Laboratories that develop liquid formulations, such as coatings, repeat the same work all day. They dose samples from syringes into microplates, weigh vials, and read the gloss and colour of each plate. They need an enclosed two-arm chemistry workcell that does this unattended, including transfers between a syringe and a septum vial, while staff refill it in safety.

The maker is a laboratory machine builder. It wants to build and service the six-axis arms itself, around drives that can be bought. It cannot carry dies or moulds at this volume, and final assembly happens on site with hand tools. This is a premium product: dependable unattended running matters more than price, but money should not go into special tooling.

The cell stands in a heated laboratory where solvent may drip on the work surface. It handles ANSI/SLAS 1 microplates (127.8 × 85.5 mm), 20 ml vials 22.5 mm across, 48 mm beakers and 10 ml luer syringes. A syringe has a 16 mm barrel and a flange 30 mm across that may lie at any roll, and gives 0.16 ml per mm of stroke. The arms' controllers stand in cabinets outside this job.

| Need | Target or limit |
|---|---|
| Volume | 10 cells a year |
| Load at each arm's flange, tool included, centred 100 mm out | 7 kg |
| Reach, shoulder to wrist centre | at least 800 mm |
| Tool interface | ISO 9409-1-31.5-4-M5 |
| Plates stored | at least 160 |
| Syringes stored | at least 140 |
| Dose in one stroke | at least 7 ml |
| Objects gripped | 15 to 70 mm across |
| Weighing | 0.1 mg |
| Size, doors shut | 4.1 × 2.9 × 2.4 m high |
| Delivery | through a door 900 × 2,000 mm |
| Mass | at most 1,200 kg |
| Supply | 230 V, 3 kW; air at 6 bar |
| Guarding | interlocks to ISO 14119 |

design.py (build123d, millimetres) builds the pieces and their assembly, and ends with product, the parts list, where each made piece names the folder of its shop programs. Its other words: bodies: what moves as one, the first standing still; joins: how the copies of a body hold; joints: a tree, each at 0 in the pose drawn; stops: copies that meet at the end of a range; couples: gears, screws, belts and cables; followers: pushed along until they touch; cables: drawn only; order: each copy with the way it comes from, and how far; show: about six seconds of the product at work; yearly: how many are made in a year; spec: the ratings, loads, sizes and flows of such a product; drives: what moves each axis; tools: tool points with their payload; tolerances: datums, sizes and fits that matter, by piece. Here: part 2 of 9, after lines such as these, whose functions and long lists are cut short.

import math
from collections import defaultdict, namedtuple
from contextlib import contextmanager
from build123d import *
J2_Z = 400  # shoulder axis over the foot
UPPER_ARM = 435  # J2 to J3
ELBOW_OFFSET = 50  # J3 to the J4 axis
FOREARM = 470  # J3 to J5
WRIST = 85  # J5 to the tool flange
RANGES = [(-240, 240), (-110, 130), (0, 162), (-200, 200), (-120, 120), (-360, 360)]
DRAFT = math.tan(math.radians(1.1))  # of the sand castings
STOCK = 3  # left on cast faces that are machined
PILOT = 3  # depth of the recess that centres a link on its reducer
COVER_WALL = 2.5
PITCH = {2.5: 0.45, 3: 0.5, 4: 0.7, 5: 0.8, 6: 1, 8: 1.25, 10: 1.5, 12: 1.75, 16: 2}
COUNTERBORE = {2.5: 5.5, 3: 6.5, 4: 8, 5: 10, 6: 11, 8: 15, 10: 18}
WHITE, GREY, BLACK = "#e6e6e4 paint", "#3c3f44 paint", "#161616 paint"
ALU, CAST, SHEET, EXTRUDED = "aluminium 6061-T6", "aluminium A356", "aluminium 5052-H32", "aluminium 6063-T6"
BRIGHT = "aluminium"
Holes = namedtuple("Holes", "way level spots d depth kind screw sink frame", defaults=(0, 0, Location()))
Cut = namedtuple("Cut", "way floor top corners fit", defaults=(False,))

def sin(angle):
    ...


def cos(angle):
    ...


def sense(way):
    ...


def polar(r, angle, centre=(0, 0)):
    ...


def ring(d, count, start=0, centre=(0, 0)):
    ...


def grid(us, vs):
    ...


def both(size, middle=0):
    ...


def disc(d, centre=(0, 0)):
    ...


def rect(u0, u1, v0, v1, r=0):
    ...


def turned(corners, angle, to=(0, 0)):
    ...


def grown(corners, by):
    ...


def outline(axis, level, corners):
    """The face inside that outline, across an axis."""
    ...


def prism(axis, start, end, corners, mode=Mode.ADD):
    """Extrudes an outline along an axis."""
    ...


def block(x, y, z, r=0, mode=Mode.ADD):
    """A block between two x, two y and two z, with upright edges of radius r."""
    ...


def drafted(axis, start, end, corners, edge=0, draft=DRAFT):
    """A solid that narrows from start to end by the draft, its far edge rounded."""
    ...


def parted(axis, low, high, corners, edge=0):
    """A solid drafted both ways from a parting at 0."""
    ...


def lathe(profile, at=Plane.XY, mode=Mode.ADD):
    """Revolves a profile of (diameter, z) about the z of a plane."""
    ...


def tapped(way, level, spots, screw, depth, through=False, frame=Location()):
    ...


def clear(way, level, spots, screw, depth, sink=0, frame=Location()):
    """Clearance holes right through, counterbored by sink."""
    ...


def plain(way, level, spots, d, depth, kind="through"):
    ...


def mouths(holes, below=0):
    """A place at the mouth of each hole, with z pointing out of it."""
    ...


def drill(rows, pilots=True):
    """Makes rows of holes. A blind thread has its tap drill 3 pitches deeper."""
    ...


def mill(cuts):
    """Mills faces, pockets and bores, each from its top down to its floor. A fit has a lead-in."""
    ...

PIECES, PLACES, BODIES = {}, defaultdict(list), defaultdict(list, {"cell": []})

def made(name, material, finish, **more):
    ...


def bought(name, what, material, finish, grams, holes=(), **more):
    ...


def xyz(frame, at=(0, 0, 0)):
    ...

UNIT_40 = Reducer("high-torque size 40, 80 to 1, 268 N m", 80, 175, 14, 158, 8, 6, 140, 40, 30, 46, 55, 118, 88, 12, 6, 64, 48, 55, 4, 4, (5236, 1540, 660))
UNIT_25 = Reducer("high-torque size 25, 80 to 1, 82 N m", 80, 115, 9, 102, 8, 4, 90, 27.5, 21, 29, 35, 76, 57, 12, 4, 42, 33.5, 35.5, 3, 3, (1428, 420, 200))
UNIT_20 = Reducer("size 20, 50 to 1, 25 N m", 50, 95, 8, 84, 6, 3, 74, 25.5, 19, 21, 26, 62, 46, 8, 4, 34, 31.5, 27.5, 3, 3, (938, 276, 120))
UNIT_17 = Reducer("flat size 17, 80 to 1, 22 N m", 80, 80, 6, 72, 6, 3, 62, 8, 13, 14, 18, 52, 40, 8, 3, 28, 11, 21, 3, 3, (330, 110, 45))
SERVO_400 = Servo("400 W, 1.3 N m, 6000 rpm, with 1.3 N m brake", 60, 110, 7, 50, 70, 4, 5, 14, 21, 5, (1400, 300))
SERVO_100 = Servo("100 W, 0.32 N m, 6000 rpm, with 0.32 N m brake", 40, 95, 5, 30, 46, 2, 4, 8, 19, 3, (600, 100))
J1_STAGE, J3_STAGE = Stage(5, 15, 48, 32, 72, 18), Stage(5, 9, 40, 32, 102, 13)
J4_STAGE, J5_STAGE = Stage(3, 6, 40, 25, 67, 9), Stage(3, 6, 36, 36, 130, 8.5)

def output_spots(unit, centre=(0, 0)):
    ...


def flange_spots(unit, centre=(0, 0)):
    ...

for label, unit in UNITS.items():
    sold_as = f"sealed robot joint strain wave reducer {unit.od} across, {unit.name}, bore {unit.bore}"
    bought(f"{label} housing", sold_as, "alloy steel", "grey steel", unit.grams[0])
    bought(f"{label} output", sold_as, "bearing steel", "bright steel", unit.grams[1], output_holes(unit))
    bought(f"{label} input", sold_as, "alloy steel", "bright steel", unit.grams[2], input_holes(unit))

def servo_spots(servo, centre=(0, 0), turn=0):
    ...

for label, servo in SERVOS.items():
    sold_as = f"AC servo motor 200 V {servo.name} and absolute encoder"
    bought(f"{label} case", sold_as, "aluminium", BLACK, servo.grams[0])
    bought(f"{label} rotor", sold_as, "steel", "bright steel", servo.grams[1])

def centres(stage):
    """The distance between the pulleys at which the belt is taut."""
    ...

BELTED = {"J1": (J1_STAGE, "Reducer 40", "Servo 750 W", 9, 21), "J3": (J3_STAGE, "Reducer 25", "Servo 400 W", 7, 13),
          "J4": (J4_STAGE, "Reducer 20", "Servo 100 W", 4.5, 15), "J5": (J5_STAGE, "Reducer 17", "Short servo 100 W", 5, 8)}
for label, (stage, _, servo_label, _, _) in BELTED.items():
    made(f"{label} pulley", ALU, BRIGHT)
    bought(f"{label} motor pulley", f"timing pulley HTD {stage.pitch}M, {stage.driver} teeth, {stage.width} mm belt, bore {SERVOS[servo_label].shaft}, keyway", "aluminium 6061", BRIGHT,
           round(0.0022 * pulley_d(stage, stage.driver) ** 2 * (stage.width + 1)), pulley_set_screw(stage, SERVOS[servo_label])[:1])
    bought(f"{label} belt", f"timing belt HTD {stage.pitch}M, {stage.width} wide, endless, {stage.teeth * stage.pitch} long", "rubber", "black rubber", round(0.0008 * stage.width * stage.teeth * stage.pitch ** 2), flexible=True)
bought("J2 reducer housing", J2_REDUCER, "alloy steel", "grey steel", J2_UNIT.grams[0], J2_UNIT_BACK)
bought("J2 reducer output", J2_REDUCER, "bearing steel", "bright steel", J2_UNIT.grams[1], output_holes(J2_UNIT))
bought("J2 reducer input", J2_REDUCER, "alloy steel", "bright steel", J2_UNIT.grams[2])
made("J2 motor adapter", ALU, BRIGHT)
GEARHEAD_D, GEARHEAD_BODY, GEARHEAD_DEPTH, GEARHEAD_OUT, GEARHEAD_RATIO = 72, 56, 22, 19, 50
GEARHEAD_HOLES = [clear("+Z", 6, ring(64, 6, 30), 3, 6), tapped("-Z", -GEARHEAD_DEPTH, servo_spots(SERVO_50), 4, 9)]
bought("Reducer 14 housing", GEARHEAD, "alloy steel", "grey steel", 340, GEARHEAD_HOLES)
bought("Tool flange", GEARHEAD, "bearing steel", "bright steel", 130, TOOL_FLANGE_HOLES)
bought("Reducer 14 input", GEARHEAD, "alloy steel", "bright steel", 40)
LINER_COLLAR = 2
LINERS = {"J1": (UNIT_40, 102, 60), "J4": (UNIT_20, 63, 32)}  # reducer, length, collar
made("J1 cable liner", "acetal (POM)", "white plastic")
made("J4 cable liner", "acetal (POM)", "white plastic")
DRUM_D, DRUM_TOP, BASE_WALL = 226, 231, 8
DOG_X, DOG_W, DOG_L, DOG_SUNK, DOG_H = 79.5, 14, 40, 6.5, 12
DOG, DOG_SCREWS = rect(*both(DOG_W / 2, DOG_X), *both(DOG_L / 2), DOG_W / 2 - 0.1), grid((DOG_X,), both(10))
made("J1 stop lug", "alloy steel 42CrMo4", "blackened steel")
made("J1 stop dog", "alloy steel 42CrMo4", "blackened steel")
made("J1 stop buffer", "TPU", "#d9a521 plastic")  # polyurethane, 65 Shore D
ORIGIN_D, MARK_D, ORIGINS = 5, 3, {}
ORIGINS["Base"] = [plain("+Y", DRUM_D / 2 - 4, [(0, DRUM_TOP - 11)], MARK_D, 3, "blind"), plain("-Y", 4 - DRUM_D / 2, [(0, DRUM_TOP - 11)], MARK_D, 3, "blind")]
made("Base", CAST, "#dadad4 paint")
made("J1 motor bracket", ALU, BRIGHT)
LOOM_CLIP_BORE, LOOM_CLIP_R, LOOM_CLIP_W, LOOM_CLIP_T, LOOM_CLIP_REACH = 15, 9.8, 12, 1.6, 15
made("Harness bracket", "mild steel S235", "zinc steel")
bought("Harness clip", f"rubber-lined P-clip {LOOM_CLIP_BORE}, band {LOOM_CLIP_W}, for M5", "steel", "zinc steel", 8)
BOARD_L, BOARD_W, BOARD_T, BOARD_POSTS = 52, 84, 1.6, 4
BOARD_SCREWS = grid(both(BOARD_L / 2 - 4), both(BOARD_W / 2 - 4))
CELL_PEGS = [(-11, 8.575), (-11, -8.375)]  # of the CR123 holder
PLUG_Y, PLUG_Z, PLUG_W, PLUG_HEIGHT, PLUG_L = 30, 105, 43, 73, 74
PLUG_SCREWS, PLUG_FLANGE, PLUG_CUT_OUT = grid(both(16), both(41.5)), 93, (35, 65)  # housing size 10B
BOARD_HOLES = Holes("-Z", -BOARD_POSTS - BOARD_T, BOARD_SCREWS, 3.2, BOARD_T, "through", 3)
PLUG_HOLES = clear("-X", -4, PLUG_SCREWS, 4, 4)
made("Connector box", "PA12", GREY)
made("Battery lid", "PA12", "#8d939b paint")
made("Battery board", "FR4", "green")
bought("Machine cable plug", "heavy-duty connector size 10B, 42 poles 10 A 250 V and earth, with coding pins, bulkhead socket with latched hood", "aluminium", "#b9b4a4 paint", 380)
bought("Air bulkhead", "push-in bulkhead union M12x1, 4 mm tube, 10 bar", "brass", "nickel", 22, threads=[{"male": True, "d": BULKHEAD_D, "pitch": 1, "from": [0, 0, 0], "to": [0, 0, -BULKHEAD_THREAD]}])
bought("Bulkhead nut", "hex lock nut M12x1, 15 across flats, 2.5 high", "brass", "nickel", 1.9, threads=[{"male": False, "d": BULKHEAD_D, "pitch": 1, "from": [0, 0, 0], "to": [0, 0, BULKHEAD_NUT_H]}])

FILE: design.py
def make_battery_board():
    """Back-up cell and diodes for the six absolute encoders"""
    with BuildPart() as board:
        block(both(BOARD_L / 2), both(BOARD_W / 2), (0, BOARD_T))
        drill([plain("+Z", BOARD_T, BOARD_SCREWS + CELL_PEGS, BOARD_HOLES.d, BOARD_T)])
    return board.part


def make_machine_cable_plug():
    with BuildPart() as plug:
        prism("X", -4, 0, rect(*both(PLUG_W / 2), *both(PLUG_FLANGE / 2), 4))
        prism("X", -24, -4, rect(*both(PLUG_W / 2 - 2), *both(PLUG_HEIGHT / 2 - 1), 4))
        prism("Y", *both(PLUG_W / 2), rect(-PLUG_L, -22, *both(PLUG_HEIGHT / 2), 8))
        prism("X", 0, 12, rect(*both(PLUG_CUT_OUT[0] / 2 - 0.5), *both(PLUG_CUT_OUT[1] / 2 - 0.5), 2))  # contacts
        prism("Z", PLUG_HEIGHT / 2, PLUG_HEIGHT / 2 + 12, disc(22, (24 - PLUG_L, 0)))  # gland
        for side in both(1):  # latches
            prism("Y", side * (PLUG_W / 2 - 3), side * (PLUG_W / 2 + 2), [(-12, -14, 5), (-38, 8, 7)])
        drill([PLUG_HOLES])
    return plug.part


# Shoulder. Origin as the base's. The left cheek carries J2; the right one is screwed on and is the cable way.
TURNTABLE_D, TURNTABLE_Z, CHEEK_FOOT = 218, DRUM_TOP + 1, 245
CHEEK_IN, CHEEK_OUT, SHOULDER_W, CHEEK_R = 77, 116, 125, 106
CHEEK = [(0, 315, 70), (0, J2_Z, CHEEK_R)]
CHEEK_LEGS = rect(-77, 77, CHEEK_FOOT, 335, 4)
CHEEK_LEGS_OUT = 111
CHEEK_SCREWS = [polar(CHEEK_R - 7, 90 + a, (0, J2_Z)) for a in (-102, -51, 0, 51, 102)] + [(-62, 304), (62, 304), (0, 252)]
CHEEK_JIG_HOLES = grid((87, 101), (304,))
FLOOR = Pos(-80, 0, 268) * Rot(0, -10, 0)  # the sloping floor between the cheeks
FLOOR_PLATE_T, SHOULDER_WEB = 1.52, 247
FLOOR_SCREWS = [(14, -45), (14, 45), (112, -61), (112, 61)]
CABLE_CHEEK_SCREWS = grid(both(28), (268,))
SHOULDER_SLOT_Z = 265
SHOULDER_SLOT = rect(*both(19), *both(9, SHOULDER_SLOT_Z), 8)
CLIP_BOSS_D, CLIP_BOSS_AT, CLIP_BOSS_TOP = 14, (LOOM_CLIP_REACH, -29.5), SHOULDER_SLOT_Z - LOOM_CLIP_R  # carries the harness's clip
SHOULDER_CLIP, CLIP_THREAD = Pos(0, CLIP_BOSS_AT[1], CLIP_BOSS_TOP), tapped("+Z", CLIP_BOSS_TOP, [CLIP_BOSS_AT], 5, 12)
J2_SEAT = 75  # on the upper arm's side
J2_OUT = J2_SEAT + UNIT_40.out_z
SHOULDER_CUTS = [Cut("-Z", TURNTABLE_Z, TURNTABLE_Z - 8, disc(TURNTABLE_D + 12)),
                 Cut("-Z", TURNTABLE_Z + PILOT, TURNTABLE_Z, disc(UNIT_40.out_d), True),
                 Cut("-Z", TURNTABLE_Z + PILOT + LINER_COLLAR + 0.1, TURNTABLE_Z + PILOT, disc(LINERS["J1"][2] + 0.2)),
                 Cut("-Z", SHOULDER_WEB + 4, TURNTABLE_Z + PILOT, disc(42)),
                 Cut("-Z", TURNTABLE_Z + DOG_SUNK, TURNTABLE_Z, grown(DOG, 0.05)),
                 Cut("+Y", CHEEK_OUT, CHEEK_OUT + 8, rect(-125, 125, 230, 520)),
                 Cut("-Y", J2_OUT - PILOT, J2_OUT - PILOT - 4, disc(UNIT_40.body + 4, (0, J2_Z))),
                 Cut("-Y", J2_OUT, J2_OUT - PILOT, disc(UNIT_40.out_d, (0, J2_Z)), True),
                 Cut("-Y", -CHEEK_IN, -112, rect(-125, 125, CHEEK_FOOT - 0.5, 315)),
                 Cut("-Y", -48, -CHEEK_IN, SHOULDER_SLOT),
                 Cut("+Z", 258, 272, disc(13, (-82, -57))),
                 Cut("+Z", CLIP_BOSS_TOP, CLIP_BOSS_TOP + STOCK + 1, disc(CLIP_BOSS_D + 8, CLIP_BOSS_AT))]
SHOULDER_HOLES = [clear("+Z", SHOULDER_WEB + 2, output_spots(UNIT_40), 6, SHOULDER_WEB + 2 - TURNTABLE_Z - PILOT, 2),
                  clear("+Y", CHEEK_OUT, output_spots(UNIT_40, (0, J2_Z)), 6, CHEEK_OUT - J2_OUT, 2),
                  tapped("+Y", CHEEK_OUT, CHEEK_SCREWS, 4, 9), tapped("-Y", -CHEEK_IN, CABLE_CHEEK_SCREWS, 6, 13),
                  tapped("+Z", 0, FLOOR_SCREWS, 4, 8, frame=FLOOR), tapped("-X", CHEEK_LEGS[0][0] - 4, CHEEK_JIG_HOLES, 5, 8)]
DOG_THREADS = tapped("-Z", TURNTABLE_Z + DOG_SUNK, DOG_SCREWS, 4, 7.6)
J2_ORIGIN = polar(97, 108)
ORIGINS["Shoulder"] = [plain("+Y", CHEEK_OUT, turned([J2_ORIGIN], 0, (0, J2_Z)), ORIGIN_D, CHEEK_OUT - CHEEK_IN, "reamed through"), plain("-X", -TURNTABLE_D / 2, [(0, TURNTABLE_Z + 6)], MARK_D, 3, "blind")]
made("Shoulder", CAST, WHITE)

# J2 and J3 stop just past their ranges: a bolt with a polyurethane sleeve, on the moving link, meets the end of the opening in the cable cheek
BOLT_D, BOLT_H, BOLT_STUD = 14, 9, 11
Stop = namedtuple("Stop", "r angle sweep")
J2_STOP, J3_STOP = Stop(83, 72, (RANGES[1][0] - 2, RANGES[1][1] + 0.8)), Stop(55, 80, (RANGES[2][0] - 92, RANGES[2][1] - 88))
PIECES["Stop bolt"] = {"bought": "stop bolt M8 with polyurethane buffer sleeve 14", "material": "alloy steel", "finish": "blackened steel", "grams": 12,
                       "threads": [{"male": True, "d": 8, "pitch": PITCH[8], "from": [0, 0, 0], "to": [0, 0, -BOLT_STUD]}]}


def make_stop_bolt():
    with BuildPart() as bolt:
        lathe([(0, -BOLT_STUD), (8, -BOLT_STUD), (8, 0), (BOLT_D, 0), (BOLT_D, BOLT_H - 1), (BOLT_D - 2, BOLT_H), (0, BOLT_H)])
        prism("Z", BOLT_H - 4, BOLT_H, [(*p, 0) for p in ring(5 / cos(30), 6)], Mode.SUBTRACT)
    return bolt.part


def swept(stop, centre):
    """The sector that a stop bolt sweeps."""
    first, last, r = stop.angle - stop.sweep[1], stop.angle - stop.sweep[0], BOLT_D / 2 + 0.2
    apex = (0, 0, r) if last - first < 180 else (*polar(2 * r / sin(180 - (last - first) / 2), 180 + (first + last) / 2), -r)
    return turned([apex, (*polar(stop.r + 1.7, first), r), (0, 0, stop.r + r + 1.5), (*polar(stop.r + 1.7, last), r)], 0, centre)


def floor_z(x):
    return xyz(FLOOR)[2] + (x - xyz(FLOOR)[0]) * math.tan(math.radians(10))


def wedge(corners, y0, y1):
    """An outline between two y that is drafted both ways from a parting at x = 0."""
    lean = 120 * DRAFT
    with BuildPart() as solid:
        prism("Y", y0, y1, corners)
        prism("Z", 200, 520, [(0, y0, 0), (120, y0 + lean, 0), (120, y1 - lean, 0), (0, y1, 0), (-120, y1 - lean, 0), (-120, y0 + lean, 0)], Mode.INTERSECT)
    return solid.part


def shoulder_body():
    low, foot = TURNTABLE_Z - STOCK, CHEEK_FOOT
    hump = [(0, low - 2.5, 0), (115, low, 0), (115, 242, 0), (58.5, floor_z(58.5), 0), (-80, floor_z(-80), 0), (-115, 244, 0), (-115, low, 0)]
    with BuildPart() as body:
        prism("Y", -115, 115, hump)
        prism("Z", 220, 320, disc(TURNTABLE_D), Mode.INTERSECT)
        add(wedge(CHEEK, CHEEK_IN, CHEEK_OUT + STOCK + 1))
        add(wedge([(0, foot - 1.6, 0), (77, foot, 0), (77, 335, 0), (-77, 335, 0), (-77, foot, 0)], CHEEK_IN - 1, CHEEK_LEGS_OUT + 1))
        for x in both(90):  # step for the cable cheek
            add(drafted("X", x, 0, rect(-150, -CHEEK_IN - STOCK + 1, CHEEK_FOOT + 1.5, 330, 4)), mode=Mode.SUBTRACT)
    return body.part


def shoulder_room():
    with BuildPart() as room:
        prism("Z", SHOULDER_WEB + 2, 305, disc(108))
        prism("Y", -54, 50, [(-46, SHOULDER_WEB + 6, 4), (76, SHOULDER_WEB + 6, 4), (54, 277, 4), (-46, 259, 4)])
        prism("Y", CHEEK_IN - 3, J2_OUT - PILOT - STOCK, disc(UNIT_40.od + 9, (0, J2_Z)))
        prism("Y", CHEEK_IN, CHEEK_OUT + 8, disc(62, (0, J2_Z)))
        prism("Y", CHEEK_IN + 10, CHEEK_OUT + 8, rect(*both(48), 262, 300, 18))
        add(drafted("Z", SHOULDER_WEB, CLIP_BOSS_TOP + STOCK, disc(CLIP_BOSS_D, CLIP_BOSS_AT)), mode=Mode.SUBTRACT)
    return room.part


def make_shoulder():
    with BuildPart() as shoulder:
        add(shoulder_body())
        add(shoulder_room(), mode=Mode.SUBTRACT)
        mill(SHOULDER_CUTS)
        drill([*SHOULDER_HOLES, DOG_THREADS, CLIP_THREAD, *ORIGINS["Shoulder"]])
    return shoulder.part


FLOOR_PLATE = rect(7, 140, -68, 68, 14)
FLOOR_PLATE_HOLES = [clear("+Z", FLOOR_PLATE_T, FLOOR_SCREWS, 4, FLOOR_PLATE_T)]
made("Shoulder floor plate", SHEET, WHITE)


def make_shoulder_floor_plate():
    with BuildPart() as plate:
        prism("Z", 0, FLOOR_PLATE_T, FLOOR_PLATE)
        drill(FLOOR_PLATE_HOLES)
    return plate.part


TRAY_FLOOR, TRAY_RIM, BOSS_D = 7, 7, 13
CABLE_CHEEK_CUTS = [Cut("+Y", -CHEEK_IN, STOCK + 1 - CHEEK_IN, rect(-125, 125, 230, 520)), Cut("-Y", -CHEEK_OUT, -CHEEK_OUT - STOCK - 1, rect(-125, 125, 230, 520)),
                    Cut("+Y", -CHEEK_IN - TRAY_FLOOR - 1, -CHEEK_IN, SHOULDER_SLOT)]
CABLE_CHEEK_HOLES = [clear("-Y", -CHEEK_IN - TRAY_FLOOR, CABLE_CHEEK_SCREWS, 6, TRAY_FLOOR), tapped("-Y", -CHEEK_OUT, CHEEK_SCREWS, 4, 9),
                     tapped("-X", CHEEK_LEGS[0][0] - 4, [(-y, z) for y, z in CHEEK_JIG_HOLES], 5, 8)]
made("Shoulder cable cheek", CAST, WHITE)


def tray_room(corners, rim, floor, spots):
    """The hollow of a cheek, from its rim down to its floor, round the bosses of its cover's screws."""
    with BuildPart() as room:
        add(drafted("Y", rim, floor, grown(corners, -TRAY_RIM), 3, 2 * DRAFT))
        for spot in spots:
            add(drafted("Y", floor, rim, disc(BOSS_D + 1, spot)), mode=Mode.SUBTRACT)
    return room.part


def shoulder_cable_cheek_casting():
    back, rim = STOCK - CHEEK_IN, -CHEEK_OUT - STOCK
    with BuildPart() as cheek:
        add(drafted("Y", back, rim, grown(CHEEK, 0.4)))
        add(drafted("Y", back, -CHEEK_LEGS_OUT, CHEEK_LEGS, 2))
        add(tray_room(CHEEK, rim, -CHEEK_IN - TRAY_FLOOR, CHEEK_SCREWS), mode=Mode.SUBTRACT)
        for opening in (disc(150, (0, J2_Z)), swept(J2_STOP, (0, J2_Z))):
            add(drafted("Y", -CHEEK_IN - TRAY_FLOOR, back, opening, draft=2 * DRAFT), mode=Mode.SUBTRACT)
    return cheek.part


def make_shoulder_cable_cheek():
    with BuildPart() as cheek:
        add(shoulder_cable_cheek_casting())
        mill(CABLE_CHEEK_CUTS)
        drill(CABLE_CHEEK_HOLES)
    return cheek.part


def cover(corners, seat, top, edge, holes, wall=COVER_WALL):
    """A shallow cover along y with a rounded edge, and a post for each sunk screw."""
    inward = math.copysign(wall, seat - top)
    with BuildPart() as room:
        add(drafted("Y", seat, top + inward, grown(corners, -wall), edge - wall, 2 * DRAFT))
        for spot in holes.spots:
            prism("Y", seat, top, disc(COUNTERBORE[holes.screw] + 6, spot), Mode.SUBTRACT)
    with BuildPart() as shell:
        add(drafted("Y", seat, top, corners, edge, 2 * DRAFT))
        add(room.part, mode=Mode.SUBTRACT)
        drill([holes])
    return shell.part


def clip_pad(way, level, a, b):
    """A raised pad with two holes for cable clips."""
    prism(way, level - sense(way), level + sense(way) * 1.5, [(*a, 5), (*b, 5)])
    drill([plain(way, level + sense(way) * 1.5, [a, b], 3, 2.5)])


SHOULDER_COVER_HOLES = clear("-Y", -SHOULDER_W, CHEEK_SCREWS, 4, SHOULDER_W - CHEEK_OUT, 4.5)
made("Shoulder cover", "PA12", WHITE)


def make_shoulder_cover():
    with BuildPart() as shell:
        add(cover(grown(CHEEK, -0.4), -CHEEK_OUT, -SHOULDER_W, 4, SHOULDER_COVER_HOLES))
        clip_pad("-Y", -SHOULDER_W, (-14, 486), (14, 486))
    return shell.part


# Upper arm. Origin on J2, z toward J3. The left cheek of its fork carries J3 and the belt.
ARM_W, ARM_WALL, FORK_IN, FORK_OUT, FORK_W = 75, 8, 67, 90, 100
ARM_SIDE = [(0, 0, 90.5), (83, 103, -39), (-31, 266, 59.5)]
J3_LEAN = 10
J3_SERVO_AT = polar(centres(J3_STAGE), -90 - J3_LEAN, (0, UPPER_ARM))
FORK = [(*J3_SERVO_AT, 63), (0, UPPER_ARM, 78)]
FORK_SCREWS = [polar(71, a, (0, UPPER_ARM)) for a in (-8, 88, 178)] + [(-82, 323), (40, 305), polar(56.5, -105, J3_SERVO_AT)]
FORK_FLOOR, J3_SERVO_Y = 78, 73
J3_SEAT = J3_SERVO_Y + BELTED["J3"][4] - BELTED["J3"][3] - UNIT_25.in_z
J3_PLATE_D, J3_PLATE_T = 96, 4.76
J3_PLATE_SCREWS = grid(both(14), both(38.5))  # x toward the servo's plug
J3_TURN = -90 - J3_LEAN
# Where the left cheek stands free, its rims widen up to a lane for the belt
BELT_LANE_W, BELT_LANE_R, BELT_LANE_AT = 72, 60, polar(72, 90 - J3_LEAN, J3_SERVO_AT)
BELT_LANE_SIDES = [(*spot, TRAY_RIM - BELT_LANE_R) for spot in ring(BELT_LANE_W + 2 * BELT_LANE_R, 2, -J3_LEAN, BELT_LANE_AT)]
FORK_TRAY = [(*J3_SERVO_AT, J3_PLATE_D / 2 + 3 + TRAY_RIM), BELT_LANE_SIDES[0], FORK[1], BELT_LANE_SIDES[1]]
BACK_SEAT, BACK_PLATE_T = -86, 1.52
BACK_PLATE = rect(*both(62), 33, 246, 5)
BACK_SCREWS = grid(both(56), (40, 139.5, 239))
FORK_CHEEK_SCREWS = ring(80, 3, -90, J3_SERVO_AT)
STOP_PADS = [(20, 135), (-68, 112)]
MARK_X, MARK_T, MARK_SCREWS = -80.5, 1.52, grid((5.5,), both(4.5))  # the plate that J3's origin mark is read against
MARK = Pos(MARK_X, FORK_IN, UPPER_ARM + 3) * Rot(0, 0, -math.degrees(DRAFT))
MARK_PLATE = [(0.5, -9, 0), (11, -9, 0), (11, 2, 0), (26, 2, 0), (26, 9, 0), (0.5, 9, 0)]
MARK_PLATE_HOLES = [clear("-X", -MARK_T, MARK_SCREWS, 3, MARK_T)]

UPPER_ARM_CUTS = [Cut("+Y", FORK_OUT, FORK_OUT + STOCK + 1, rect(-105, 95, 198, 525)),
                  Cut("+Y", J2_SEAT, J2_SEAT + STOCK + 1, disc(UNIT_40.od + 11)),
                  Cut("+Y", 52, J2_SEAT, disc(UNIT_40.body), True),
                  Cut("+Y", J3_SERVO_Y, FORK_FLOOR + 1, disc(J3_PLATE_D + 2, J3_SERVO_AT)),
                  Cut("+Y", 56, J3_SERVO_Y, turned(rect(-32, 38, -32, 32, 6), J3_TURN, J3_SERVO_AT)),
                  Cut("-Y", J3_SEAT, J3_SEAT - STOCK - 1, disc(UNIT_25.od + 9, (0, UPPER_ARM))),
                  Cut("-Y", FORK_FLOOR + 1, J3_SEAT, disc(UNIT_25.body, (0, UPPER_ARM)), True),
                  Cut("-Y", -FORK_IN, -ARM_W - 1, disc(128, J3_SERVO_AT))]
FIXTURE_SPOTS = [(-60, 80), (22, 97), *ring(BELT_LANE_W - 24, 2, -J3_LEAN, BELT_LANE_AT)]  # for the screws of the milling fixture
FIXTURE_HOLES = [clear("+Y", FORK_FLOOR, FIXTURE_SPOTS, 6, FORK_FLOOR - FORK_IN), clear("-Y", -ARM_W, FIXTURE_SPOTS[:2], 6, ARM_WALL)]
UPPER_ARM_HOLES = [tapped("+Y", J2_SEAT, flange_spots(UNIT_40), 6, 13), tapped("+Y", FORK_OUT, FORK_SCREWS, 4, 9),
                   tapped("+Y", J3_SERVO_Y, turned(J3_PLATE_SCREWS, J3_TURN, J3_SERVO_AT), 5, 9), tapped("-Y", J3_SEAT, flange_spots(UNIT_25, (0, UPPER_ARM)), 4, 9),
                   tapped("-Y", -FORK_IN, FORK_CHEEK_SCREWS, 5, 10, True), tapped("-X", BACK_SEAT, BACK_SCREWS, 4, 9), tapped("-X", 0, MARK_SCREWS, 3, 6, frame=MARK)]
J2_BOLT, J3_ORIGIN = tapped("-Y", -ARM_W, [polar(J2_STOP.r, J2_STOP.angle)], 8, 14, True), polar(67, 40)
ORIGINS["Upper arm"] = [plain("+Y", ARM_W, [J2_ORIGIN], ORIGIN_D, ARM_WALL, "reamed through"), plain("+Y", FORK_FLOOR, turned([J3_ORIGIN], 0, (0, UPPER_ARM)), ORIGIN_D, FORK_FLOOR - FORK_IN, "reamed through")]
made("Upper arm", CAST, WHITE)


def upper_arm_body():
    """Parted on the inner face of the fork's cheek."""
    rim = FORK_OUT + STOCK
    with BuildPart() as body:
        add(drafted("Y", FORK_IN, -ARM_W, ARM_SIDE, 5))
        add(drafted("Y", FORK_IN, ARM_W, ARM_SIDE, 5))
        add(drafted("Y", FORK_IN, J2_SEAT + STOCK, disc(UNIT_40.od + 2)))
        add(drafted("Y", FORK_IN, rim, grown(FORK, 0.3)))
        add(drafted("Y", FORK_IN, rim, rect(MARK_X, -70, *both(13, UPPER_ARM + 3), 3)))
        add(tray_room(FORK_TRAY, rim, FORK_FLOOR, FORK_SCREWS), mode=Mode.SUBTRACT)
        add(drafted("Y", FORK_IN, J3_SEAT - STOCK, disc(UNIT_25.od + 2, (0, UPPER_ARM))))
        for face in (J3_SEAT - STOCK, FORK_FLOOR):
            add(drafted("Y", face, FORK_IN, disc(UNIT_25.body - 2 * STOCK - 2 + 2 * DRAFT * abs(face - FORK_IN), (0, UPPER_ARM))), mode=Mode.SUBTRACT)
        add(drafted("Y", -ARM_W, -FORK_IN - STOCK, disc(122, J3_SERVO_AT), draft=0.1), mode=Mode.SUBTRACT)
        for spot in STOP_PADS:
            add(drafted("Y", 4 - ARM_W, -ARM_W - 1.2, disc(26, spot), 1))
    return body.part


def upper_arm_room():
    inside = [(0, 0, 80), (83, 103, -49), (-29, 266, 51)]
    with BuildPart() as room:
        prism("Y", ARM_WALL - ARM_W, ARM_W - ARM_WALL, inside)
        prism("Y", 54, ARM_W, disc(178), Mode.SUBTRACT)  # ring for the reducer's screws
        prism("Y", 57, ARM_W, disc(140, J3_SERVO_AT), Mode.SUBTRACT)
        prism("Y", -57, -ARM_W, disc(140, J3_SERVO_AT), Mode.SUBTRACT)
        for y, z in BACK_SCREWS:  # bosses
            prism("X", -92, -70, rect(*both(14, math.copysign(63, y)), *both(7, z), 6), Mode.SUBTRACT)
        prism("Y", 50, J2_SEAT + STOCK, disc(UNIT_40.body - 2 * STOCK))
        prism("Y", -ARM_W, -60, disc(146))
        prism("Y", -ARM_W, -50, disc(58, J3_SERVO_AT))
        prism("Y", -ARM_W, J2_BOLT.depth - ARM_W, disc(19, J2_BOLT.spots[0]), Mode.SUBTRACT)
        prism("X", -92, -70, rect(*both(47), 50, 230, 10))
        prism("X", -92, BACK_SEAT, grown(BACK_PLATE, 1))
    return room.part


def make_upper_arm():
    with BuildPart() as arm:
        add(upper_arm_body())
        add(upper_arm_room(), mode=Mode.SUBTRACT)
        mill(UPPER_ARM_CUTS)
        drill([*FIXTURE_HOLES, *UPPER_ARM_HOLES, J2_BOLT, *ORIGINS["Upper arm"]])
    return arm.part


BACK_PLATE_HOLES = [clear("-X", BACK_SEAT - BACK_PLATE_T, BACK_SCREWS, 4, BACK_PLATE_T)]
made("Upper arm back plate", SHEET, WHITE)


def make_upper_arm_back_plate():
    with BuildPart() as plate:
        prism("X", BACK_SEAT - BACK_PLATE_T, BACK_SEAT, BACK_PLATE)
        drill(BACK_PLATE_HOLES)
    return plate.part


made("Origin mark plate", "stainless steel 304", "stainless steel")


def make_origin_mark_plate():
    with BuildPart() as plate:
        prism("X", -MARK_T, 0, MARK_PLATE)
        drill(MARK_PLATE_HOLES)
    return plate.part


def slots(holes, length):
    """Clearance holes drawn out along x, so that a motor can slide to tighten its belt."""
    with BuildSketch(Plane.XY.offset(holes.level)) as sketch:
        with Locations(*holes.spots):
            SlotOverall(holes.d + length, holes.d)
    return sketch.sketch


J3_PLATE_SLOTS = clear("+Z", J3_PLATE_T, J3_PLATE_SCREWS, 5, J3_PLATE_T)
J3_PLATE_HOLES = [tapped("+Z", J3_PLATE_T, servo_spots(SERVO_400), 5, J3_PLATE_T, True)]
made("J3 motor plate", "mild steel S235", "zinc steel")


def make_j3_motor_plate():
    with BuildPart() as plate:
        prism("Z", 0, J3_PLATE_T, disc(J3_PLATE_D))
        prism("Z", 0, J3_PLATE_T, disc(SERVO_400.pilot + 0.4), Mode.SUBTRACT)
        extrude(slots(J3_PLATE_SLOTS, 1.5), amount=-J3_PLATE_T, mode=Mode.SUBTRACT)
        drill(J3_PLATE_HOLES)
    return plate.part


FORK_CHEEK_CUTS = [Cut("+Y", -FORK_IN, STOCK + 1 - FORK_IN, rect(-105, 95, 198, 525)), Cut("-Y", -FORK_OUT, -FORK_OUT - STOCK - 1, rect(-105, 95, 198, 525))]
FORK_CHEEK_HOLES = [clear("-Y", -FORK_IN - TRAY_FLOOR, FORK_CHEEK_SCREWS, 5, TRAY_FLOOR), tapped("-Y", -FORK_OUT, FORK_SCREWS, 4, 9)]
made("Fork cable cheek", CAST, WHITE)


def fork_cable_cheek_casting():
    back, rim, floor = STOCK - FORK_IN, -FORK_OUT - STOCK, -FORK_IN - TRAY_FLOOR
    with BuildPart() as cheek:
        add(drafted("Y", back, rim, grown(FORK, 0.3)))
        add(tray_room(FORK, rim, floor, FORK_SCREWS), mode=Mode.SUBTRACT)
        for opening in (disc(90, (0, UPPER_ARM)), swept(J3_STOP, (0, UPPER_ARM)), disc(60, J3_SERVO_AT)):
            add(drafted("Y", floor, back, opening, draft=2 * DRAFT), mode=Mode.SUBTRACT)
    return cheek.part


def make_fork_cable_cheek():
    with BuildPart() as cheek:
        add(fork_cable_cheek_casting())
        mill(FORK_CHEEK_CUTS)
        drill(FORK_CHEEK_HOLES)
    return cheek.part


FORK_COVER_HOLES = {side: clear(way, sense(way) * FORK_W, FORK_SCREWS, 4, FORK_W - FORK_OUT, 5.5) for side, way in (("left", "+Y"), ("right", "-Y"))}
FORK_COVER_RIBS = (340, 365, 390)
made("Right fork cover", "PA12", WHITE)
made("Left fork cover", "PA12", WHITE)


def make_right_fork_cover():
    with BuildPart() as ribs:
        for z in FORK_COVER_RIBS:
            block(both(FORK_W), (2 - FORK_W, 2 * COVER_WALL - FORK_W), both(COVER_WALL / 2, z))
        prism("Y", -FORK_W, -FORK_OUT, grown(FORK, -COVER_WALL), Mode.INTERSECT)
    with BuildPart() as shell:
        add(cover(grown(FORK, -0.3), -FORK_OUT, -FORK_W, 4.5, FORK_COVER_HOLES["right"]))
        add(ribs.part)
        for ends in (((-13, 493), (17, 493)), ((-66, 368), (-69, 340)), ((40, 355), (34, 327))):
            clip_pad("-Y", -FORK_W, *ends)
    return shell.part


def make_left_fork_cover():
    with BuildPart() as shell:
        add(mirror(make_right_fork_cover(), Plane.XZ, mode=Mode.PRIVATE))
    return shell.part


# Elbow. Origin on J3, x along the forearm.
ELBOW_R, ELBOW_W, NOSE, NOSE_START, NOSE_END = 76, 66, 54, 22, 110
J3_OUT = J3_SEAT - UNIT_25.out_z
ELBOW_WEB = J3_OUT - 10
J4_SEAT = NOSE_END + 1 + PILOT - UNIT_20.out_z
J4_SERVO_X = J4_SEAT - UNIT_20.in_z - BELTED["J4"][3] - BELTED["J4"][4]
J4_LEAN = 16
J4_SERVO_AT = polar(centres(J4_STAGE), -90 - J4_LEAN, (0, ELBOW_OFFSET))
J4_AXIS = (0, ELBOW_OFFSET)
J4_BRACKET_SCREWS = grid((34,), both(27))
HOOD_R, HOOD_W, HOOD_LOW, HOOD_LIP, HOOD_SHELF, HOOD_OPENING = 104, 47, -54, -77, 90, 38
HOOD_BACK_SCREWS, HOOD_TOP_SCREWS = grid(both(31), (-45,)), grid((11,), both(24))
ELBOW_CUTS = [Cut("+Y", J3_OUT + PILOT, J3_OUT + PILOT + STOCK + 1, disc(UNIT_25.od + 1)),
              Cut("+Y", J3_OUT, J3_OUT + PILOT, disc(UNIT_25.out_d), True),
              Cut("-Y", ELBOW_WEB, ELBOW_WEB - STOCK, rect(-40, 51, -38, 38, 10)),
              Cut("+X", NOSE_END, NOSE_END + STOCK + 3, rect(-70, 70, -20, 120)),
              Cut("+X", J4_SEAT, NOSE_END, disc(UNIT_20.od + 2, J4_AXIS)),
              Cut("+X", J4_SEAT - 14, J4_SEAT, disc(UNIT_20.body, J4_AXIS), True)]
ELBOW_HOLES = [clear("-Y", ELBOW_WEB, output_spots(UNIT_25), 4, 10, 4.2), tapped("-Y", ELBOW_WEB, J4_BRACKET_SCREWS, 4, 7),
               tapped("+X", J4_SEAT, flange_spots(UNIT_20, J4_AXIS), 3, 7), tapped("-X", HOOD_LIP, HOOD_BACK_SCREWS, 4, 9), tapped("+Z", HOOD_SHELF, HOOD_TOP_SCREWS[:1], 4, 9, True),
               tapped("+Z", HOOD_SHELF, HOOD_TOP_SCREWS[1:], 4, 9)]
J3_BOLT = tapped("-Y", -ELBOW_W, [polar(J3_STOP.r, J3_STOP.angle)], 8, 12, True)
ORIGINS["Elbow"] = [plain("+Y", ELBOW_W, [J3_ORIGIN], ORIGIN_D, 6, "reamed"), plain("+Z", ELBOW_OFFSET + NOSE + 1, [(NOSE_END - 6, 0)], MARK_D, 3, "blind")]
LIP_HOLES = plain("-Z", HOOD_LOW, grid((HOOD_LIP + 9,), both(14)), 3, 4, "blind")
made("Elbow", CAST, WHITE)


def elbow_body():
    nose = rect(NOSE_START, NOSE_END + STOCK + 1, *both(NOSE + 0.5, ELBOW_OFFSET), 3)
    with BuildPart() as body:
        add(parted("Y", -NOSE, NOSE, nose))
        prism("X", 0, 130, rect(*both(NOSE), *both(NOSE + 1, ELBOW_OFFSET), 27), Mode.INTERSECT)
        add(parted("Y", -ELBOW_W, ELBOW_W, disc(2 * ELBOW_R), 3))
        add(parted("Y", -HOOD_OPENING - 2, HOOD_OPENING + 2, rect(HOOD_LIP - 0.5, -30, HOOD_LOW, -36.5, 3)))  # lip under the hood
        add(parted("Y", *both(HOOD_OPENING + 3.2), rect(2, 30, 60, HOOD_SHELF + 0.4, 3)))  # shelf under its front
        add(drafted("Y", ELBOW_W, J3_OUT + PILOT + STOCK, disc(UNIT_25.od + 10), draft=2 * DRAFT), mode=Mode.SUBTRACT)
    return body.part


def elbow_room():
    with BuildPart() as room:
        prism("X", NOSE_START + 8, J4_SEAT - 12, rect(*both(NOSE - 8), *both(NOSE - 8, ELBOW_OFFSET), 19))
        prism("Y", ELBOW_WEB - 2, ELBOW_W, disc(2 * ELBOW_R - 15), Mode.SUBTRACT)
        prism("Y", 8 - ELBOW_W, ELBOW_WEB - 2, disc(2 * ELBOW_R - 16))
        prism("X", 46, 68, [(*J4_AXIS, 23), (*J4_SERVO_AT, 16)])
        prism("Y", -ELBOW_W, -50, disc(120))
        prism("Y", -ELBOW_W, J3_BOLT.depth - ELBOW_W, [(*J3_BOLT.spots[0], 10), (*polar(70, J3_STOP.angle), 13)], Mode.SUBTRACT)
        prism("X", 75, NOSE_END + STOCK + 2, disc(UNIT_20.body - 2 * STOCK, J4_AXIS))
        prism("Y", -HOOD_OPENING, ELBOW_WEB - 2, [(-100, -36, 0), (0, -36, 0), (40, 81, 0), (1, 81, 0), (1, 100, 0), (-100, 100, 0)])  # opening under the hood
    return room.part


def make_elbow():
    with BuildPart() as elbow:
        add(elbow_body())
        add(elbow_room(), mode=Mode.SUBTRACT)
        mill(ELBOW_CUTS)
        drill([*ELBOW_HOLES, J3_BOLT, LIP_HOLES, *ORIGINS["Elbow"]])
    return elbow.part


HOOD_HOLES = [clear("-X", HOOD_LIP - 20, HOOD_BACK_SCREWS, 4, 20, 16.5), clear("+Z", HOOD_SHELF + 16, HOOD_TOP_SCREWS, 4, 16, 11.5)]
made("Elbow hood", "PA12", WHITE)


def hood_shape(wall):
    """The crowned section, swung from the back over the top, and run on to the nose."""
    crown, corner = 150, 9
    out = (HOOD_W - 3 - corner, HOOD_R - crown + math.sqrt((crown - corner) ** 2 - (HOOD_W - 3 - corner) ** 2))
    with BuildSketch(Plane.YZ) as section:
        with BuildLine():
            lean = math.asin(out[0] / (crown - corner))
            ends = [(side * (crown - wall) * math.sin(lean), HOOD_R - crown + (crown - wall) * math.cos(lean)) for side in both(1)]
            ThreePointArc(ends[0], (0, HOOD_R - wall), ends[1])
            for side, end in zip(both(1), ends):
                knee = (side * (out[0] + (corner - wall) * cos(8)), out[1] + (corner - wall) * sin(8))
                RadiusArc(end, knee, side * (corner - wall))
                Line(knee, (knee[0] + side * (knee[1] - 62) * math.tan(math.radians(8)), 62))
            Line(*[(side * (abs(knee[0]) + (knee[1] - 62) * math.tan(math.radians(8))), 62) for side in both(1)])
        make_face()
    with BuildPart() as shape:
        revolve(section.sketch, Axis((0, 0, 0), (0, -1, 0)), 150)
        extrude(section.sketch, amount=NOSE_START + 5, dir=(1, 0, 0))
    return shape.part


def make_elbow_hood():
    with BuildPart() as room:
        add(hood_shape(COVER_WALL))
        for spot in HOOD_BACK_SCREWS:
            prism("X", HOOD_LIP, -110, disc(13, spot), Mode.SUBTRACT)
        for spot in HOOD_TOP_SCREWS:
            prism("Z", HOOD_SHELF, 110, disc(13, spot), Mode.SUBTRACT)
    with BuildPart() as hood:
        add(hood_shape(0))
        add(room.part, mode=Mode.SUBTRACT)
        prism("Y", -60, 60, disc(2 * ELBOW_R - 0.6), Mode.SUBTRACT)
        block((-120, NOSE_START - 0.3), (-60, 60), (HOOD_LOW, 120), mode=Mode.INTERSECT)
        block((HOOD_LIP, -30), both(HOOD_OPENING + 2.4), (-70, -29.5), mode=Mode.SUBTRACT)
        block((0, 30), both(HOOD_OPENING + 3.5), (60, HOOD_SHELF), mode=Mode.SUBTRACT)
        drill(HOOD_HOLES)
    return hood.part


J4_BRACKET_T, J4_PLATE_T, J4_BRACKET_W = 4, 5, 66
J4_BRACKET_SIZE = (27, J4_SERVO_X + J4_PLATE_T), (-35, ELBOW_WEB), both(J4_BRACKET_W / 2)
J4_BRACKET_CUTS = [Cut("-X", J4_SERVO_X, 27, rect(-50, ELBOW_WEB - J4_BRACKET_T, -50, 50)), Cut("-X", J4_SERVO_X + J4_PLATE_T + 0.5, J4_SERVO_X, disc(SERVO_100.pilot + 0.1, J4_SERVO_AT))]
J4_BRACKET_HOLES = [Holes("-Y", ELBOW_WEB - J4_BRACKET_T, J4_BRACKET_SCREWS, 5, J4_BRACKET_T, "through", 4), tapped("+X", J4_SERVO_X + J4_PLATE_T, servo_spots(SERVO_100, J4_SERVO_AT, 90), 4, J4_PLATE_T, True)]
made("J4 motor bracket", ALU, BRIGHT)


def make_j4_motor_bracket():
    with BuildPart() as bracket:
        block(*J4_BRACKET_SIZE)
        mill(J4_BRACKET_CUTS)
        drill(J4_BRACKET_HOLES)
    return bracket.part


# Forearm. Origin on the J4 axis, over J3.
FOREARM_ROOT, COVER_START, FOREARM_END, FOREARM_SIDE, FOREARM_W, WRIST_IN, WRIST_R = NOSE_END + 1, 252, 392, 52, 69, 44, 46
FOREARM_ROWS = [(FOREARM_ROOT - STOCK - 1, 53, 53, 26), (155, 55, 52, 23), (205, 56, 50.5, 17), (COVER_START + STOCK, 56.5, 49, 11)]  # x, half width, half height, corner
ROOT_WEB = FOREARM_ROOT + 13
COVER_NOSE, COVER_NOSE_R = 232, 36
FOREARM_COVER = [(COVER_NOSE + COVER_NOSE_R, -12.5, COVER_NOSE_R), (FOREARM, 0, WRIST_R), (COVER_NOSE + COVER_NOSE_R, 12.5, COVER_NOSE_R)]
COVER_CROWN = [(0, 0), (4, 0.7), (8, 3), (11.5, 7.5), (14.5, 14), (16.3, 22), (FOREARM_W - FOREARM_SIDE, 30)]  # height over the seat, and how far the outline is drawn in there
FOREARM_SCREWS = grid((COVER_START + 11,), both(39)) + grid((362,), both(39)) + [(FOREARM + 39, 0)]
J5_SERVO_AT = (FOREARM - centres(J5_STAGE), 0)
J5_PLATE_T, J5_PLATE_SCREWS = 3.04, grid(both(12), both(29))
SIDE_PLATE_T, SIDE_PLATE_START = 7.94, 372
SIDE_PLATE_SCREWS = grid((382,), both(37))
VALVE_BOX, VALVE_BOX_LOW = (222, 322), -62
VALVE_SCREWS = [(270, -24), (270, 24), (312, -24), (312, 24)]
FITTINGS_Y, MANIFOLD_X, MANIFOLD_W = -14, (144, 240), 18
FITTINGS = grid((152, 176, 200, 224), (FITTINGS_Y,))
MANIFOLD, MANIFOLD_SCREWS = rect(*MANIFOLD_X, *both(MANIFOLD_W / 2, FITTINGS_Y), 3), grid((164, 212), (-28.5,))
CLAMP_AT = (300, -22)
CLAMP_SCREWS = grid(both(18, CLAMP_AT[0]), (CLAMP_AT[1],))
FOREARM_TOP = 48
# The left cheek alone carries the wrist. Under its cover a rib runs along each side of the belt, from the end wall to the reducer
CHEEK_RIB_X, CHEEK_RIB_Z, CHEEK_RIB_TOP = (372, 462), (21, 37), FOREARM_SIDE + 9
COVER_SEAT_X, COVER_SEAT_H = (COVER_NOSE - 1, 560), 58
LEFT_COVER_SEAT = [rect(COVER_SEAT_X[0], CHEEK_RIB_X[0] - 10, *both(COVER_SEAT_H), WRIST_R), rect(J5_SERVO_AT[0] - 29, CHEEK_RIB_X[0], *both(COVER_SEAT_H + 4), 10),
                   rect(CHEEK_RIB_X[1], COVER_SEAT_X[1], *both(COVER_SEAT_H), 10),
                   *[rect(CHEEK_RIB_X[0] - 12, CHEEK_RIB_X[1] + 12, *z, 10) for z in ((-COVER_SEAT_H - 4, -CHEEK_RIB_Z[1]), both(CHEEK_RIB_Z[0]), (CHEEK_RIB_Z[1], COVER_SEAT_H + 4))]]
FOREARM_CUTS = [Cut("-X", FOREARM_ROOT, FOREARM_ROOT - STOCK - 4, rect(-68, 68, -68, 68)),
                Cut("-X", FOREARM_ROOT + PILOT, FOREARM_ROOT, disc(UNIT_20.out_d), True),
                Cut("-X", FOREARM_ROOT + PILOT + LINER_COLLAR + 0.1, FOREARM_ROOT + PILOT, disc(LINERS["J4"][2] + 0.2)),
                Cut("-X", ROOT_WEB + 3, FOREARM_ROOT + PILOT, disc(22)),
                Cut("+Y", CHEEK_RIB_TOP, FOREARM_W + 3, rect(*COVER_SEAT_X, *both(COVER_SEAT_H))),
                *[Cut("+Y", FOREARM_SIDE, FOREARM_W + 3, field) for field in LEFT_COVER_SEAT],
                Cut("+Y", 40, FOREARM_SIDE, rect(J5_SERVO_AT[0] - 29, J5_SERVO_AT[0] + 23, -22, 22, 5)),
                Cut("-Y", -FOREARM_SIDE, -FOREARM_W - 3, rect(COVER_SEAT_X[0], 450, *both(COVER_SEAT_H), WRIST_R)),
                Cut("-Y", -WRIST_IN, -FOREARM_SIDE, rect(SIDE_PLATE_START, 410, -65, 65)),
                Cut("-Y", WRIST_IN, WRIST_IN - STOCK - 3, rect(FOREARM - 65, 535, -65, 65)),
                Cut("-Y", FOREARM_SIDE + 1, WRIST_IN, disc(UNIT_17.body, (FOREARM, 0)), True),
                Cut("+Z", FOREARM_TOP, FOREARM_TOP + 7, rect(140, 325, -34, -2, 8)),
                Cut("-Z", -FOREARM_TOP, -FOREARM_TOP - 7, rect(VALVE_BOX[0] - 1, VALVE_BOX[1] + 8, -36, 36, 7))]
MANIFOLD_WINDOW = Cut("+Z", FOREARM_TOP - 10, FOREARM_TOP, grown(MANIFOLD, 1))
FOREARM_HOLES = [clear("+X", ROOT_WEB, output_spots(UNIT_20), 4, ROOT_WEB - FOREARM_ROOT - PILOT),
                 tapped("+Y", FOREARM_SIDE, FOREARM_SCREWS[:4], 3, 9), tapped("+Y", FOREARM_SIDE, FOREARM_SCREWS[4:], 3, 8, True), tapped("-Y", -FOREARM_SIDE, FOREARM_SCREWS[:4], 3, 9),
                 tapped("+Y", FOREARM_SIDE, turned(J5_PLATE_SCREWS, 0, J5_SERVO_AT), 3, 9, True), tapped("-Y", WRIST_IN, flange_spots(UNIT_17, (FOREARM, 0)), 3, 8, True),
                 tapped("-Y", -WRIST_IN, SIDE_PLATE_SCREWS, 5, 10), tapped("-Z", -FOREARM_TOP, VALVE_SCREWS, 3, 8, True),
                 tapped("+Z", FOREARM_TOP, MANIFOLD_SCREWS, 3, 8, True), tapped("+Z", FOREARM_TOP, CLAMP_SCREWS, 4, 8, True), plain("+Z", FOREARM_TOP, [(258, -16)], 12, 8)]
ORIGINS["Forearm"] = [plain("+Z", 53, [(FOREARM_ROOT + 6, 0)], MARK_D, 3, "blind"), plain("+Z", WRIST_R, [(FOREARM, (WRIST_IN + FOREARM_SIDE) / 2)], MARK_D, 2, "blind")]
made("Forearm", CAST, WHITE)


def forearm_section(x, half_w, half_h, corner):
    """A rounded square whose sides lean in from the parting at z = 0."""
    y, z = half_w - corner - 0.6, half_h - corner
    return outline("X", x, [(-y, -z, corner), (y, -z, corner), (half_w + 0.7 - corner - 3, 0, corner + 3), (y, z, corner), (-y, z, corner), (corner + 3 - half_w - 0.7, 0, corner + 3)])


def forearm_body():
    side, inner, root = FOREARM_SIDE + STOCK + 1, WRIST_IN - STOCK - 1, FOREARM_ROWS[0][0] + 0.1
    plan = [(COVER_START, 3 - side, 3), (FOREARM_END - 3, 3 - side, 3), (FOREARM_END + 5, inner - 5, -5), (FOREARM + 60, inner + 3, 3), (FOREARM + 60, side - 3, 3), (COVER_START, side - 3, 3)]
    with BuildPart() as body:
        add(parted("Z", -52, 52, plan))
        prism("Y", -70, 70, [(COVER_START - 8, -48.9, 0), (FOREARM, 0, WRIST_R), (COVER_START - 8, 48.9, 0)], Mode.INTERSECT)
        loft([forearm_section(*row) for row in FOREARM_ROWS])
        prism("Y", -80, 80, [(root, 0, 0), (root + 60 * DRAFT, -60, 0), (FOREARM + 60, -60, 0), (FOREARM + 60, 60, 0), (root + 60 * DRAFT, 60, 0)], Mode.INTERSECT)
        add(parted("Z", -FOREARM_TOP - 2, FOREARM_TOP + 2, rect(240, 324, -33, 32, 8)))  # pads for the valve cover and the conduit's clamp
        add(parted("Z", *both(CHEEK_RIB_Z[1] + STOCK), rect(CHEEK_RIB_X[0] - STOCK, CHEEK_RIB_X[1] + STOCK, WRIST_IN + 2, CHEEK_RIB_TOP + STOCK, 4)))  # the ribs are milled out of this pad
    return body.part


def forearm_room():
    rows = [(ROOT_WEB, 45, 41, 19), (200, 46, 41.5, 14), (COVER_START - 8, 44, 41, 11)]
    with BuildPart() as room:
        loft([outline("X", x, rect(-w, w, -h, h, r)) for x, w, h, r in rows], ruled=True)
        prism("X", COVER_START - 9, SIDE_PLATE_START - 1, rect(*both(FOREARM_SIDE - 9), -40, 40, 12))
        prism("Y", -FOREARM_SIDE - STOCK - 3, -30, rect(272, 352, -30, 30, 12))
        prism("X", SIDE_PLATE_START - 5, FOREARM_END + 1, disc(60))
    return room.part


def make_forearm():
    with BuildPart() as forearm:
        add(forearm_body())
        add(forearm_room(), mode=Mode.SUBTRACT)
        mill([*FOREARM_CUTS, MANIFOLD_WINDOW])
        drill(FOREARM_HOLES + ORIGINS["Forearm"])
    return forearm.part


SIDE_PLATE = [(SIDE_PLATE_START + 2.3, -45.2, 2), (FOREARM, 0, WRIST_R), (SIDE_PLATE_START + 2.3, 45.2, 2)]
SIDE_PLATE_HOLES = [clear("-Y", -WRIST_IN - SIDE_PLATE_T, SIDE_PLATE_SCREWS, 5, SIDE_PLATE_T), tapped("-Y", -WRIST_IN - SIDE_PLATE_T, FOREARM_SCREWS[4:], 3, SIDE_PLATE_T, True)]
WRIST_OPENING = 56
made("Wrist side plate", SHEET, WHITE)


def make_wrist_side_plate():
    with BuildPart() as plate:
        prism("Y", -WRIST_IN - SIDE_PLATE_T, -WRIST_IN, SIDE_PLATE)
        prism("Y", -WRIST_IN - SIDE_PLATE_T, -WRIST_IN, disc(WRIST_OPENING, (FOREARM, 0)), Mode.SUBTRACT)
        drill(SIDE_PLATE_HOLES)
    return plate.part


FOREARM_COVER_HOLES = clear("-Y", -FOREARM_W, FOREARM_SCREWS, 3, FOREARM_W - FOREARM_SIDE, 11)
made("Forearm cover", "PA12", WHITE)


def make_forearm_cover():
    """A crowned shell with a round nose, and a post for each sunk screw."""
    wall = 1.8
    with BuildPart() as room:
        loft([outline("Y", -FOREARM_SIDE - height * (1 - wall / COVER_CROWN[-1][0]), grown(FOREARM_COVER, -inset - wall)) for height, inset in COVER_CROWN])
        for spot in FOREARM_SCREWS:
            prism("Y", -FOREARM_SIDE, -FOREARM_W, disc(COUNTERBORE[3] + 6, spot), Mode.SUBTRACT)
    with BuildPart() as shell:
        loft([outline("Y", -FOREARM_SIDE - height, grown(FOREARM_COVER, -inset)) for height, inset in COVER_CROWN])
        add(room.part, mode=Mode.SUBTRACT)
        drill([FOREARM_COVER_HOLES])
    return shell.part


J5_PLATE = rect(-30, 24, -35, 35, 5)
J5_PLATE_SLOTS = clear("+Z", J5_PLATE_T, J5_PLATE_SCREWS, 3, J5_PLATE_T)
J5_PLATE_HOLES = [tapped("+Z", J5_PLATE_T, servo_spots(SERVO_100), 4, J5_PLATE_T, True)]
made("J5 motor plate", "mild steel S235", "zinc steel")


def make_j5_motor_plate():
    with BuildPart() as plate:
        prism("Z", 0, J5_PLATE_T, [(-u, -v, r) for u, v, r in J5_PLATE])
        prism("Z", 0, J5_PLATE_T, disc(SERVO_100.pilot + 0.4), Mode.SUBTRACT)
        extrude(slots(J5_PLATE_SLOTS, 3), amount=-J5_PLATE_T, mode=Mode.SUBTRACT)
        drill(J5_PLATE_HOLES)
    return plate.part


VALVE_COVER_HOLES = clear("-Z", VALVE_BOX_LOW, VALVE_SCREWS, 3, -VALVE_BOX_LOW - FOREARM_TOP, -VALVE_BOX_LOW - FOREARM_TOP - 4)
made("Valve cover", "PA12", WHITE)


def make_valve_cover():
    plan = rect(*VALVE_BOX, -32, 32, 6)
    with BuildPart() as shell:
        add(drafted("Z", -FOREARM_TOP, VALVE_BOX_LOW, plan, 3, 0.06))
        add(drafted("Z", -FOREARM_TOP, VALVE_BOX_LOW + COVER_WALL, grown(plan, -COVER_WALL), 0, 0.06), mode=Mode.SUBTRACT)
        for spot in VALVE_SCREWS:
            prism("Z", -FOREARM_TOP, VALVE_BOX_LOW + 1, disc(10.5, spot))
        drill([VALVE_COVER_HOLES])
    return shell.part


# The four air elbows stand on a manifold that is sunk into the forearm's top. The harness's tube enters it from below, and a taper plug shuts its gallery
MANIFOLD_LOW, MANIFOLD_TOP, GALLERY_Z, GALLERY_D, GALLERY_PLUG_D, GALLERY_PLUG_L = 30, FOREARM_TOP + 3, 40, 9, 10, 8
MANIFOLD_FLANGE = rect(MANIFOLD_X[0] - 3, MANIFOLD_X[1] + 4, -33.5, -2.5, 7.5)
GALLERY = plain("+X", MANIFOLD_X[1], [(FITTINGS_Y, GALLERY_Z)], GALLERY_D, MANIFOLD_X[1] - FITTINGS[0][0] + 3, "blind")
GALLERY_THREAD = plain("+X", MANIFOLD_X[1], GALLERY.spots, GALLERY_PLUG_D, GALLERY_PLUG_L + 3)  # M10x1
MANIFOLD_HOLES = [clear("+Z", MANIFOLD_TOP, MANIFOLD_SCREWS, 3, MANIFOLD_TOP - FOREARM_TOP), tapped("+Z", MANIFOLD_TOP, FITTINGS, 5, MANIFOLD_TOP - GALLERY_Z - 3, True),
                  tapped("-Z", MANIFOLD_LOW, [((FITTINGS[0][0] + FITTINGS[-1][0]) / 2, FITTINGS_Y)], 5, GALLERY_Z - MANIFOLD_LOW - 3, True)]
MANIFOLD_INLET, = mouths(MANIFOLD_HOLES[2])
made("Air manifold", ALU, WHITE)
bought("Gallery plug, thread sealant", "taper screw plug DIN906 M10x1, steel, hexagon socket 5", "mild steel S235", "blackened steel", 3.9,
       threads=[{"male": True, "d": GALLERY_PLUG_D, "pitch": 1, "taper": "1:16", "from": [0, 0, 0], "to": [0, 0, -GALLERY_PLUG_L]}])


def make_air_manifold():
    with BuildPart() as manifold:
        prism("Z", MANIFOLD_LOW, FOREARM_TOP, MANIFOLD)
        prism("Z", FOREARM_TOP, MANIFOLD_TOP, MANIFOLD_FLANGE)
        drill([GALLERY, GALLERY_THREAD, *MANIFOLD_HOLES])
    return manifold.part

def make_gallery_plug():
    d, length = GALLERY_PLUG_D, GALLERY_PLUG_L
    with BuildPart() as plug:  # its taper thread is drawn plain, at the major diameter
        lathe([(0, -length), (d - 1.2, -length), (d, 0.6 - length), (d, -0.6), (d - 1.2, 0), (0, 0)])
        prism("Z", -4, 0, [(*p, 0) for p in ring(5 / cos(30), 6)], Mode.SUBTRACT)
    return plug.part


CLAMP_H, CONDUIT_D = 28, 22
CLAMP_Z = FOREARM_TOP + CLAMP_H / 2
CLAMP_HOLES = clear("+Z", FOREARM_TOP + CLAMP_H, CLAMP_SCREWS, 4, CLAMP_H, 5)
made("Conduit clamp", "PA12", "#c9c9c4 plastic")
PIECES["Air elbow"] = {"bought": "push-in elbow fitting M5, 4 mm tube", "material": "PBT", "finish": "white plastic", "grams": 4, "threads": [{"male": True, "d": 5, "pitch": 0.8, "from": [0, 0, 0], "to": [0, 0, -4]}]}


def make_conduit_clamp():
    with BuildPart() as clamp:
        block(both(24, CLAMP_AT[0]), both(10, CLAMP_AT[1]), (FOREARM_TOP, FOREARM_TOP + CLAMP_H), 3)
        prism("Y", *both(10, CLAMP_AT[1]), disc(CONDUIT_D, (CLAMP_AT[0], CLAMP_Z)), Mode.SUBTRACT)
        block((CLAMP_AT[0], CLAMP_AT[0] + 24), both(10, CLAMP_AT[1]), both(0.75, CLAMP_Z), mode=Mode.SUBTRACT)  # one screw draws this slit shut on the conduit
        drill([CLAMP_HOLES])
    return clamp.part


def make_air_elbow():
    with BuildPart() as elbow:
        prism("Z", -4, 0, disc(5))
        prism("Z", 0, 4, [(*p, 0) for p in ring(9.2, 6)])
        prism("Z", 4, 24, disc(9))
        prism("Y", 0, -15, disc(8, (0, 19)))
    return elbow.part


# Wrist. Origin on J5, x toward the tool flange.
WRIST_W, WRIST_NOSE_D, WRIST_END = WRIST_IN - 1, 80, 76
J5_OUT, J6_SEAT = WRIST_IN - UNIT_17.out_z, WRIST - GEARHEAD_OUT
WRIST_WEB = J5_OUT - 9
WRIST_BOX_END, WRIST_BOX_W, WRIST_BOX_H, WRIST_FACE, WRIST_COVER_T = 58, 42, 43.5, -41, 1.52  # the square housing round J6's drive; its cover is on the inner side
WRIST_COVER, WRIST_COVER_SCREWS = rect(23, WRIST_BOX_END - 3, -37, 37, 4), grid((29, 49), both(31))
WRIST_CUTS = [Cut("+Y", J5_OUT + PILOT, WRIST_W + 1, disc(UNIT_17.od + 2)),
              Cut("+Y", J5_OUT, J5_OUT + PILOT, disc(UNIT_17.out_d), True),
              Cut("+X", WRIST_END, WRIST_END + STOCK + 2, disc(WRIST_NOSE_D + 12)),
              Cut("+X", J6_SEAT, WRIST_END, disc(GEARHEAD_D + 1)),
              Cut("+X", J6_SEAT - GEARHEAD_DEPTH - 1, J6_SEAT, disc(GEARHEAD_BODY), True),
              Cut("-Z", WRIST_FACE, -WRIST_R - 1, rect(22, WRIST_BOX_END + 12, *both(WRIST_BOX_W + 12))),
              Cut("-Z", -22, WRIST_FACE, rect(28, 42, -22, 16, 5))]  # window to the servo's flange
WRIST_HOLES = [clear("-Y", WRIST_WEB, output_spots(UNIT_17), 3, J5_OUT - WRIST_WEB, 3.5), tapped("+X", J6_SEAT, GEARHEAD_HOLES[0].spots, 3, 8), tapped("-Z", WRIST_FACE, WRIST_COVER_SCREWS, 3, 6)]
ORIGINS["Wrist"] = [plain("+Z", WRIST_R, [(0, WRIST_W - 12)], MARK_D, 2, "blind"), plain("+Y", WRIST_BOX_W, [(WRIST_BOX_END - 10, 0)], MARK_D, 2, "blind")]  # J6's is read against the flange's pin hole
made("Wrist", CAST, WHITE)


def wrist_body():
    end = WRIST_END + STOCK + 0.5
    with BuildPart() as body:
        prism("X", 0, end + 1, disc(WRIST_NOSE_D))
        prism("Z", -50, 50, [(0, -50, 0), (end - 50 * DRAFT, -50, 0), (end, 0, 0), (end - 50 * DRAFT, 50, 0), (0, 50, 0)], Mode.INTERSECT)
        add(parted("Y", -WRIST_W, WRIST_W, disc(2 * WRIST_R), 1.5))
        add(parted("Y", -WRIST_BOX_W, WRIST_BOX_W, rect(0, WRIST_BOX_END, *both(WRIST_BOX_H), 7), 4))
    return body.part


def wrist_room():
    with BuildPart() as room:
        prism("Y", 7 - WRIST_W, WRIST_WEB, disc(78))
        prism("Y", -WRIST_W, -30, disc(WRIST_OPENING))
        prism("X", 0, J6_SEAT - GEARHEAD_DEPTH, rect(-28, WRIST_WEB, -24, 24, 4))
        prism("X", J6_SEAT - GEARHEAD_DEPTH - 0.5, WRIST_END + STOCK + 1, disc(GEARHEAD_BODY - 2 * STOCK))
    return room.part


def make_wrist():
    with BuildPart() as wrist:
        add(wrist_body())
        add(wrist_room(), mode=Mode.SUBTRACT)
        mill(WRIST_CUTS)
        drill(WRIST_HOLES + ORIGINS["Wrist"])
    return wrist.part


# ---------------------------------------------------------------- the tool stack. Origin on the flange, z away from the wrist.

ADAPTER_END, SENSOR_END, SPACER_END, CROSS_T = 28, 66, 90, 7.94
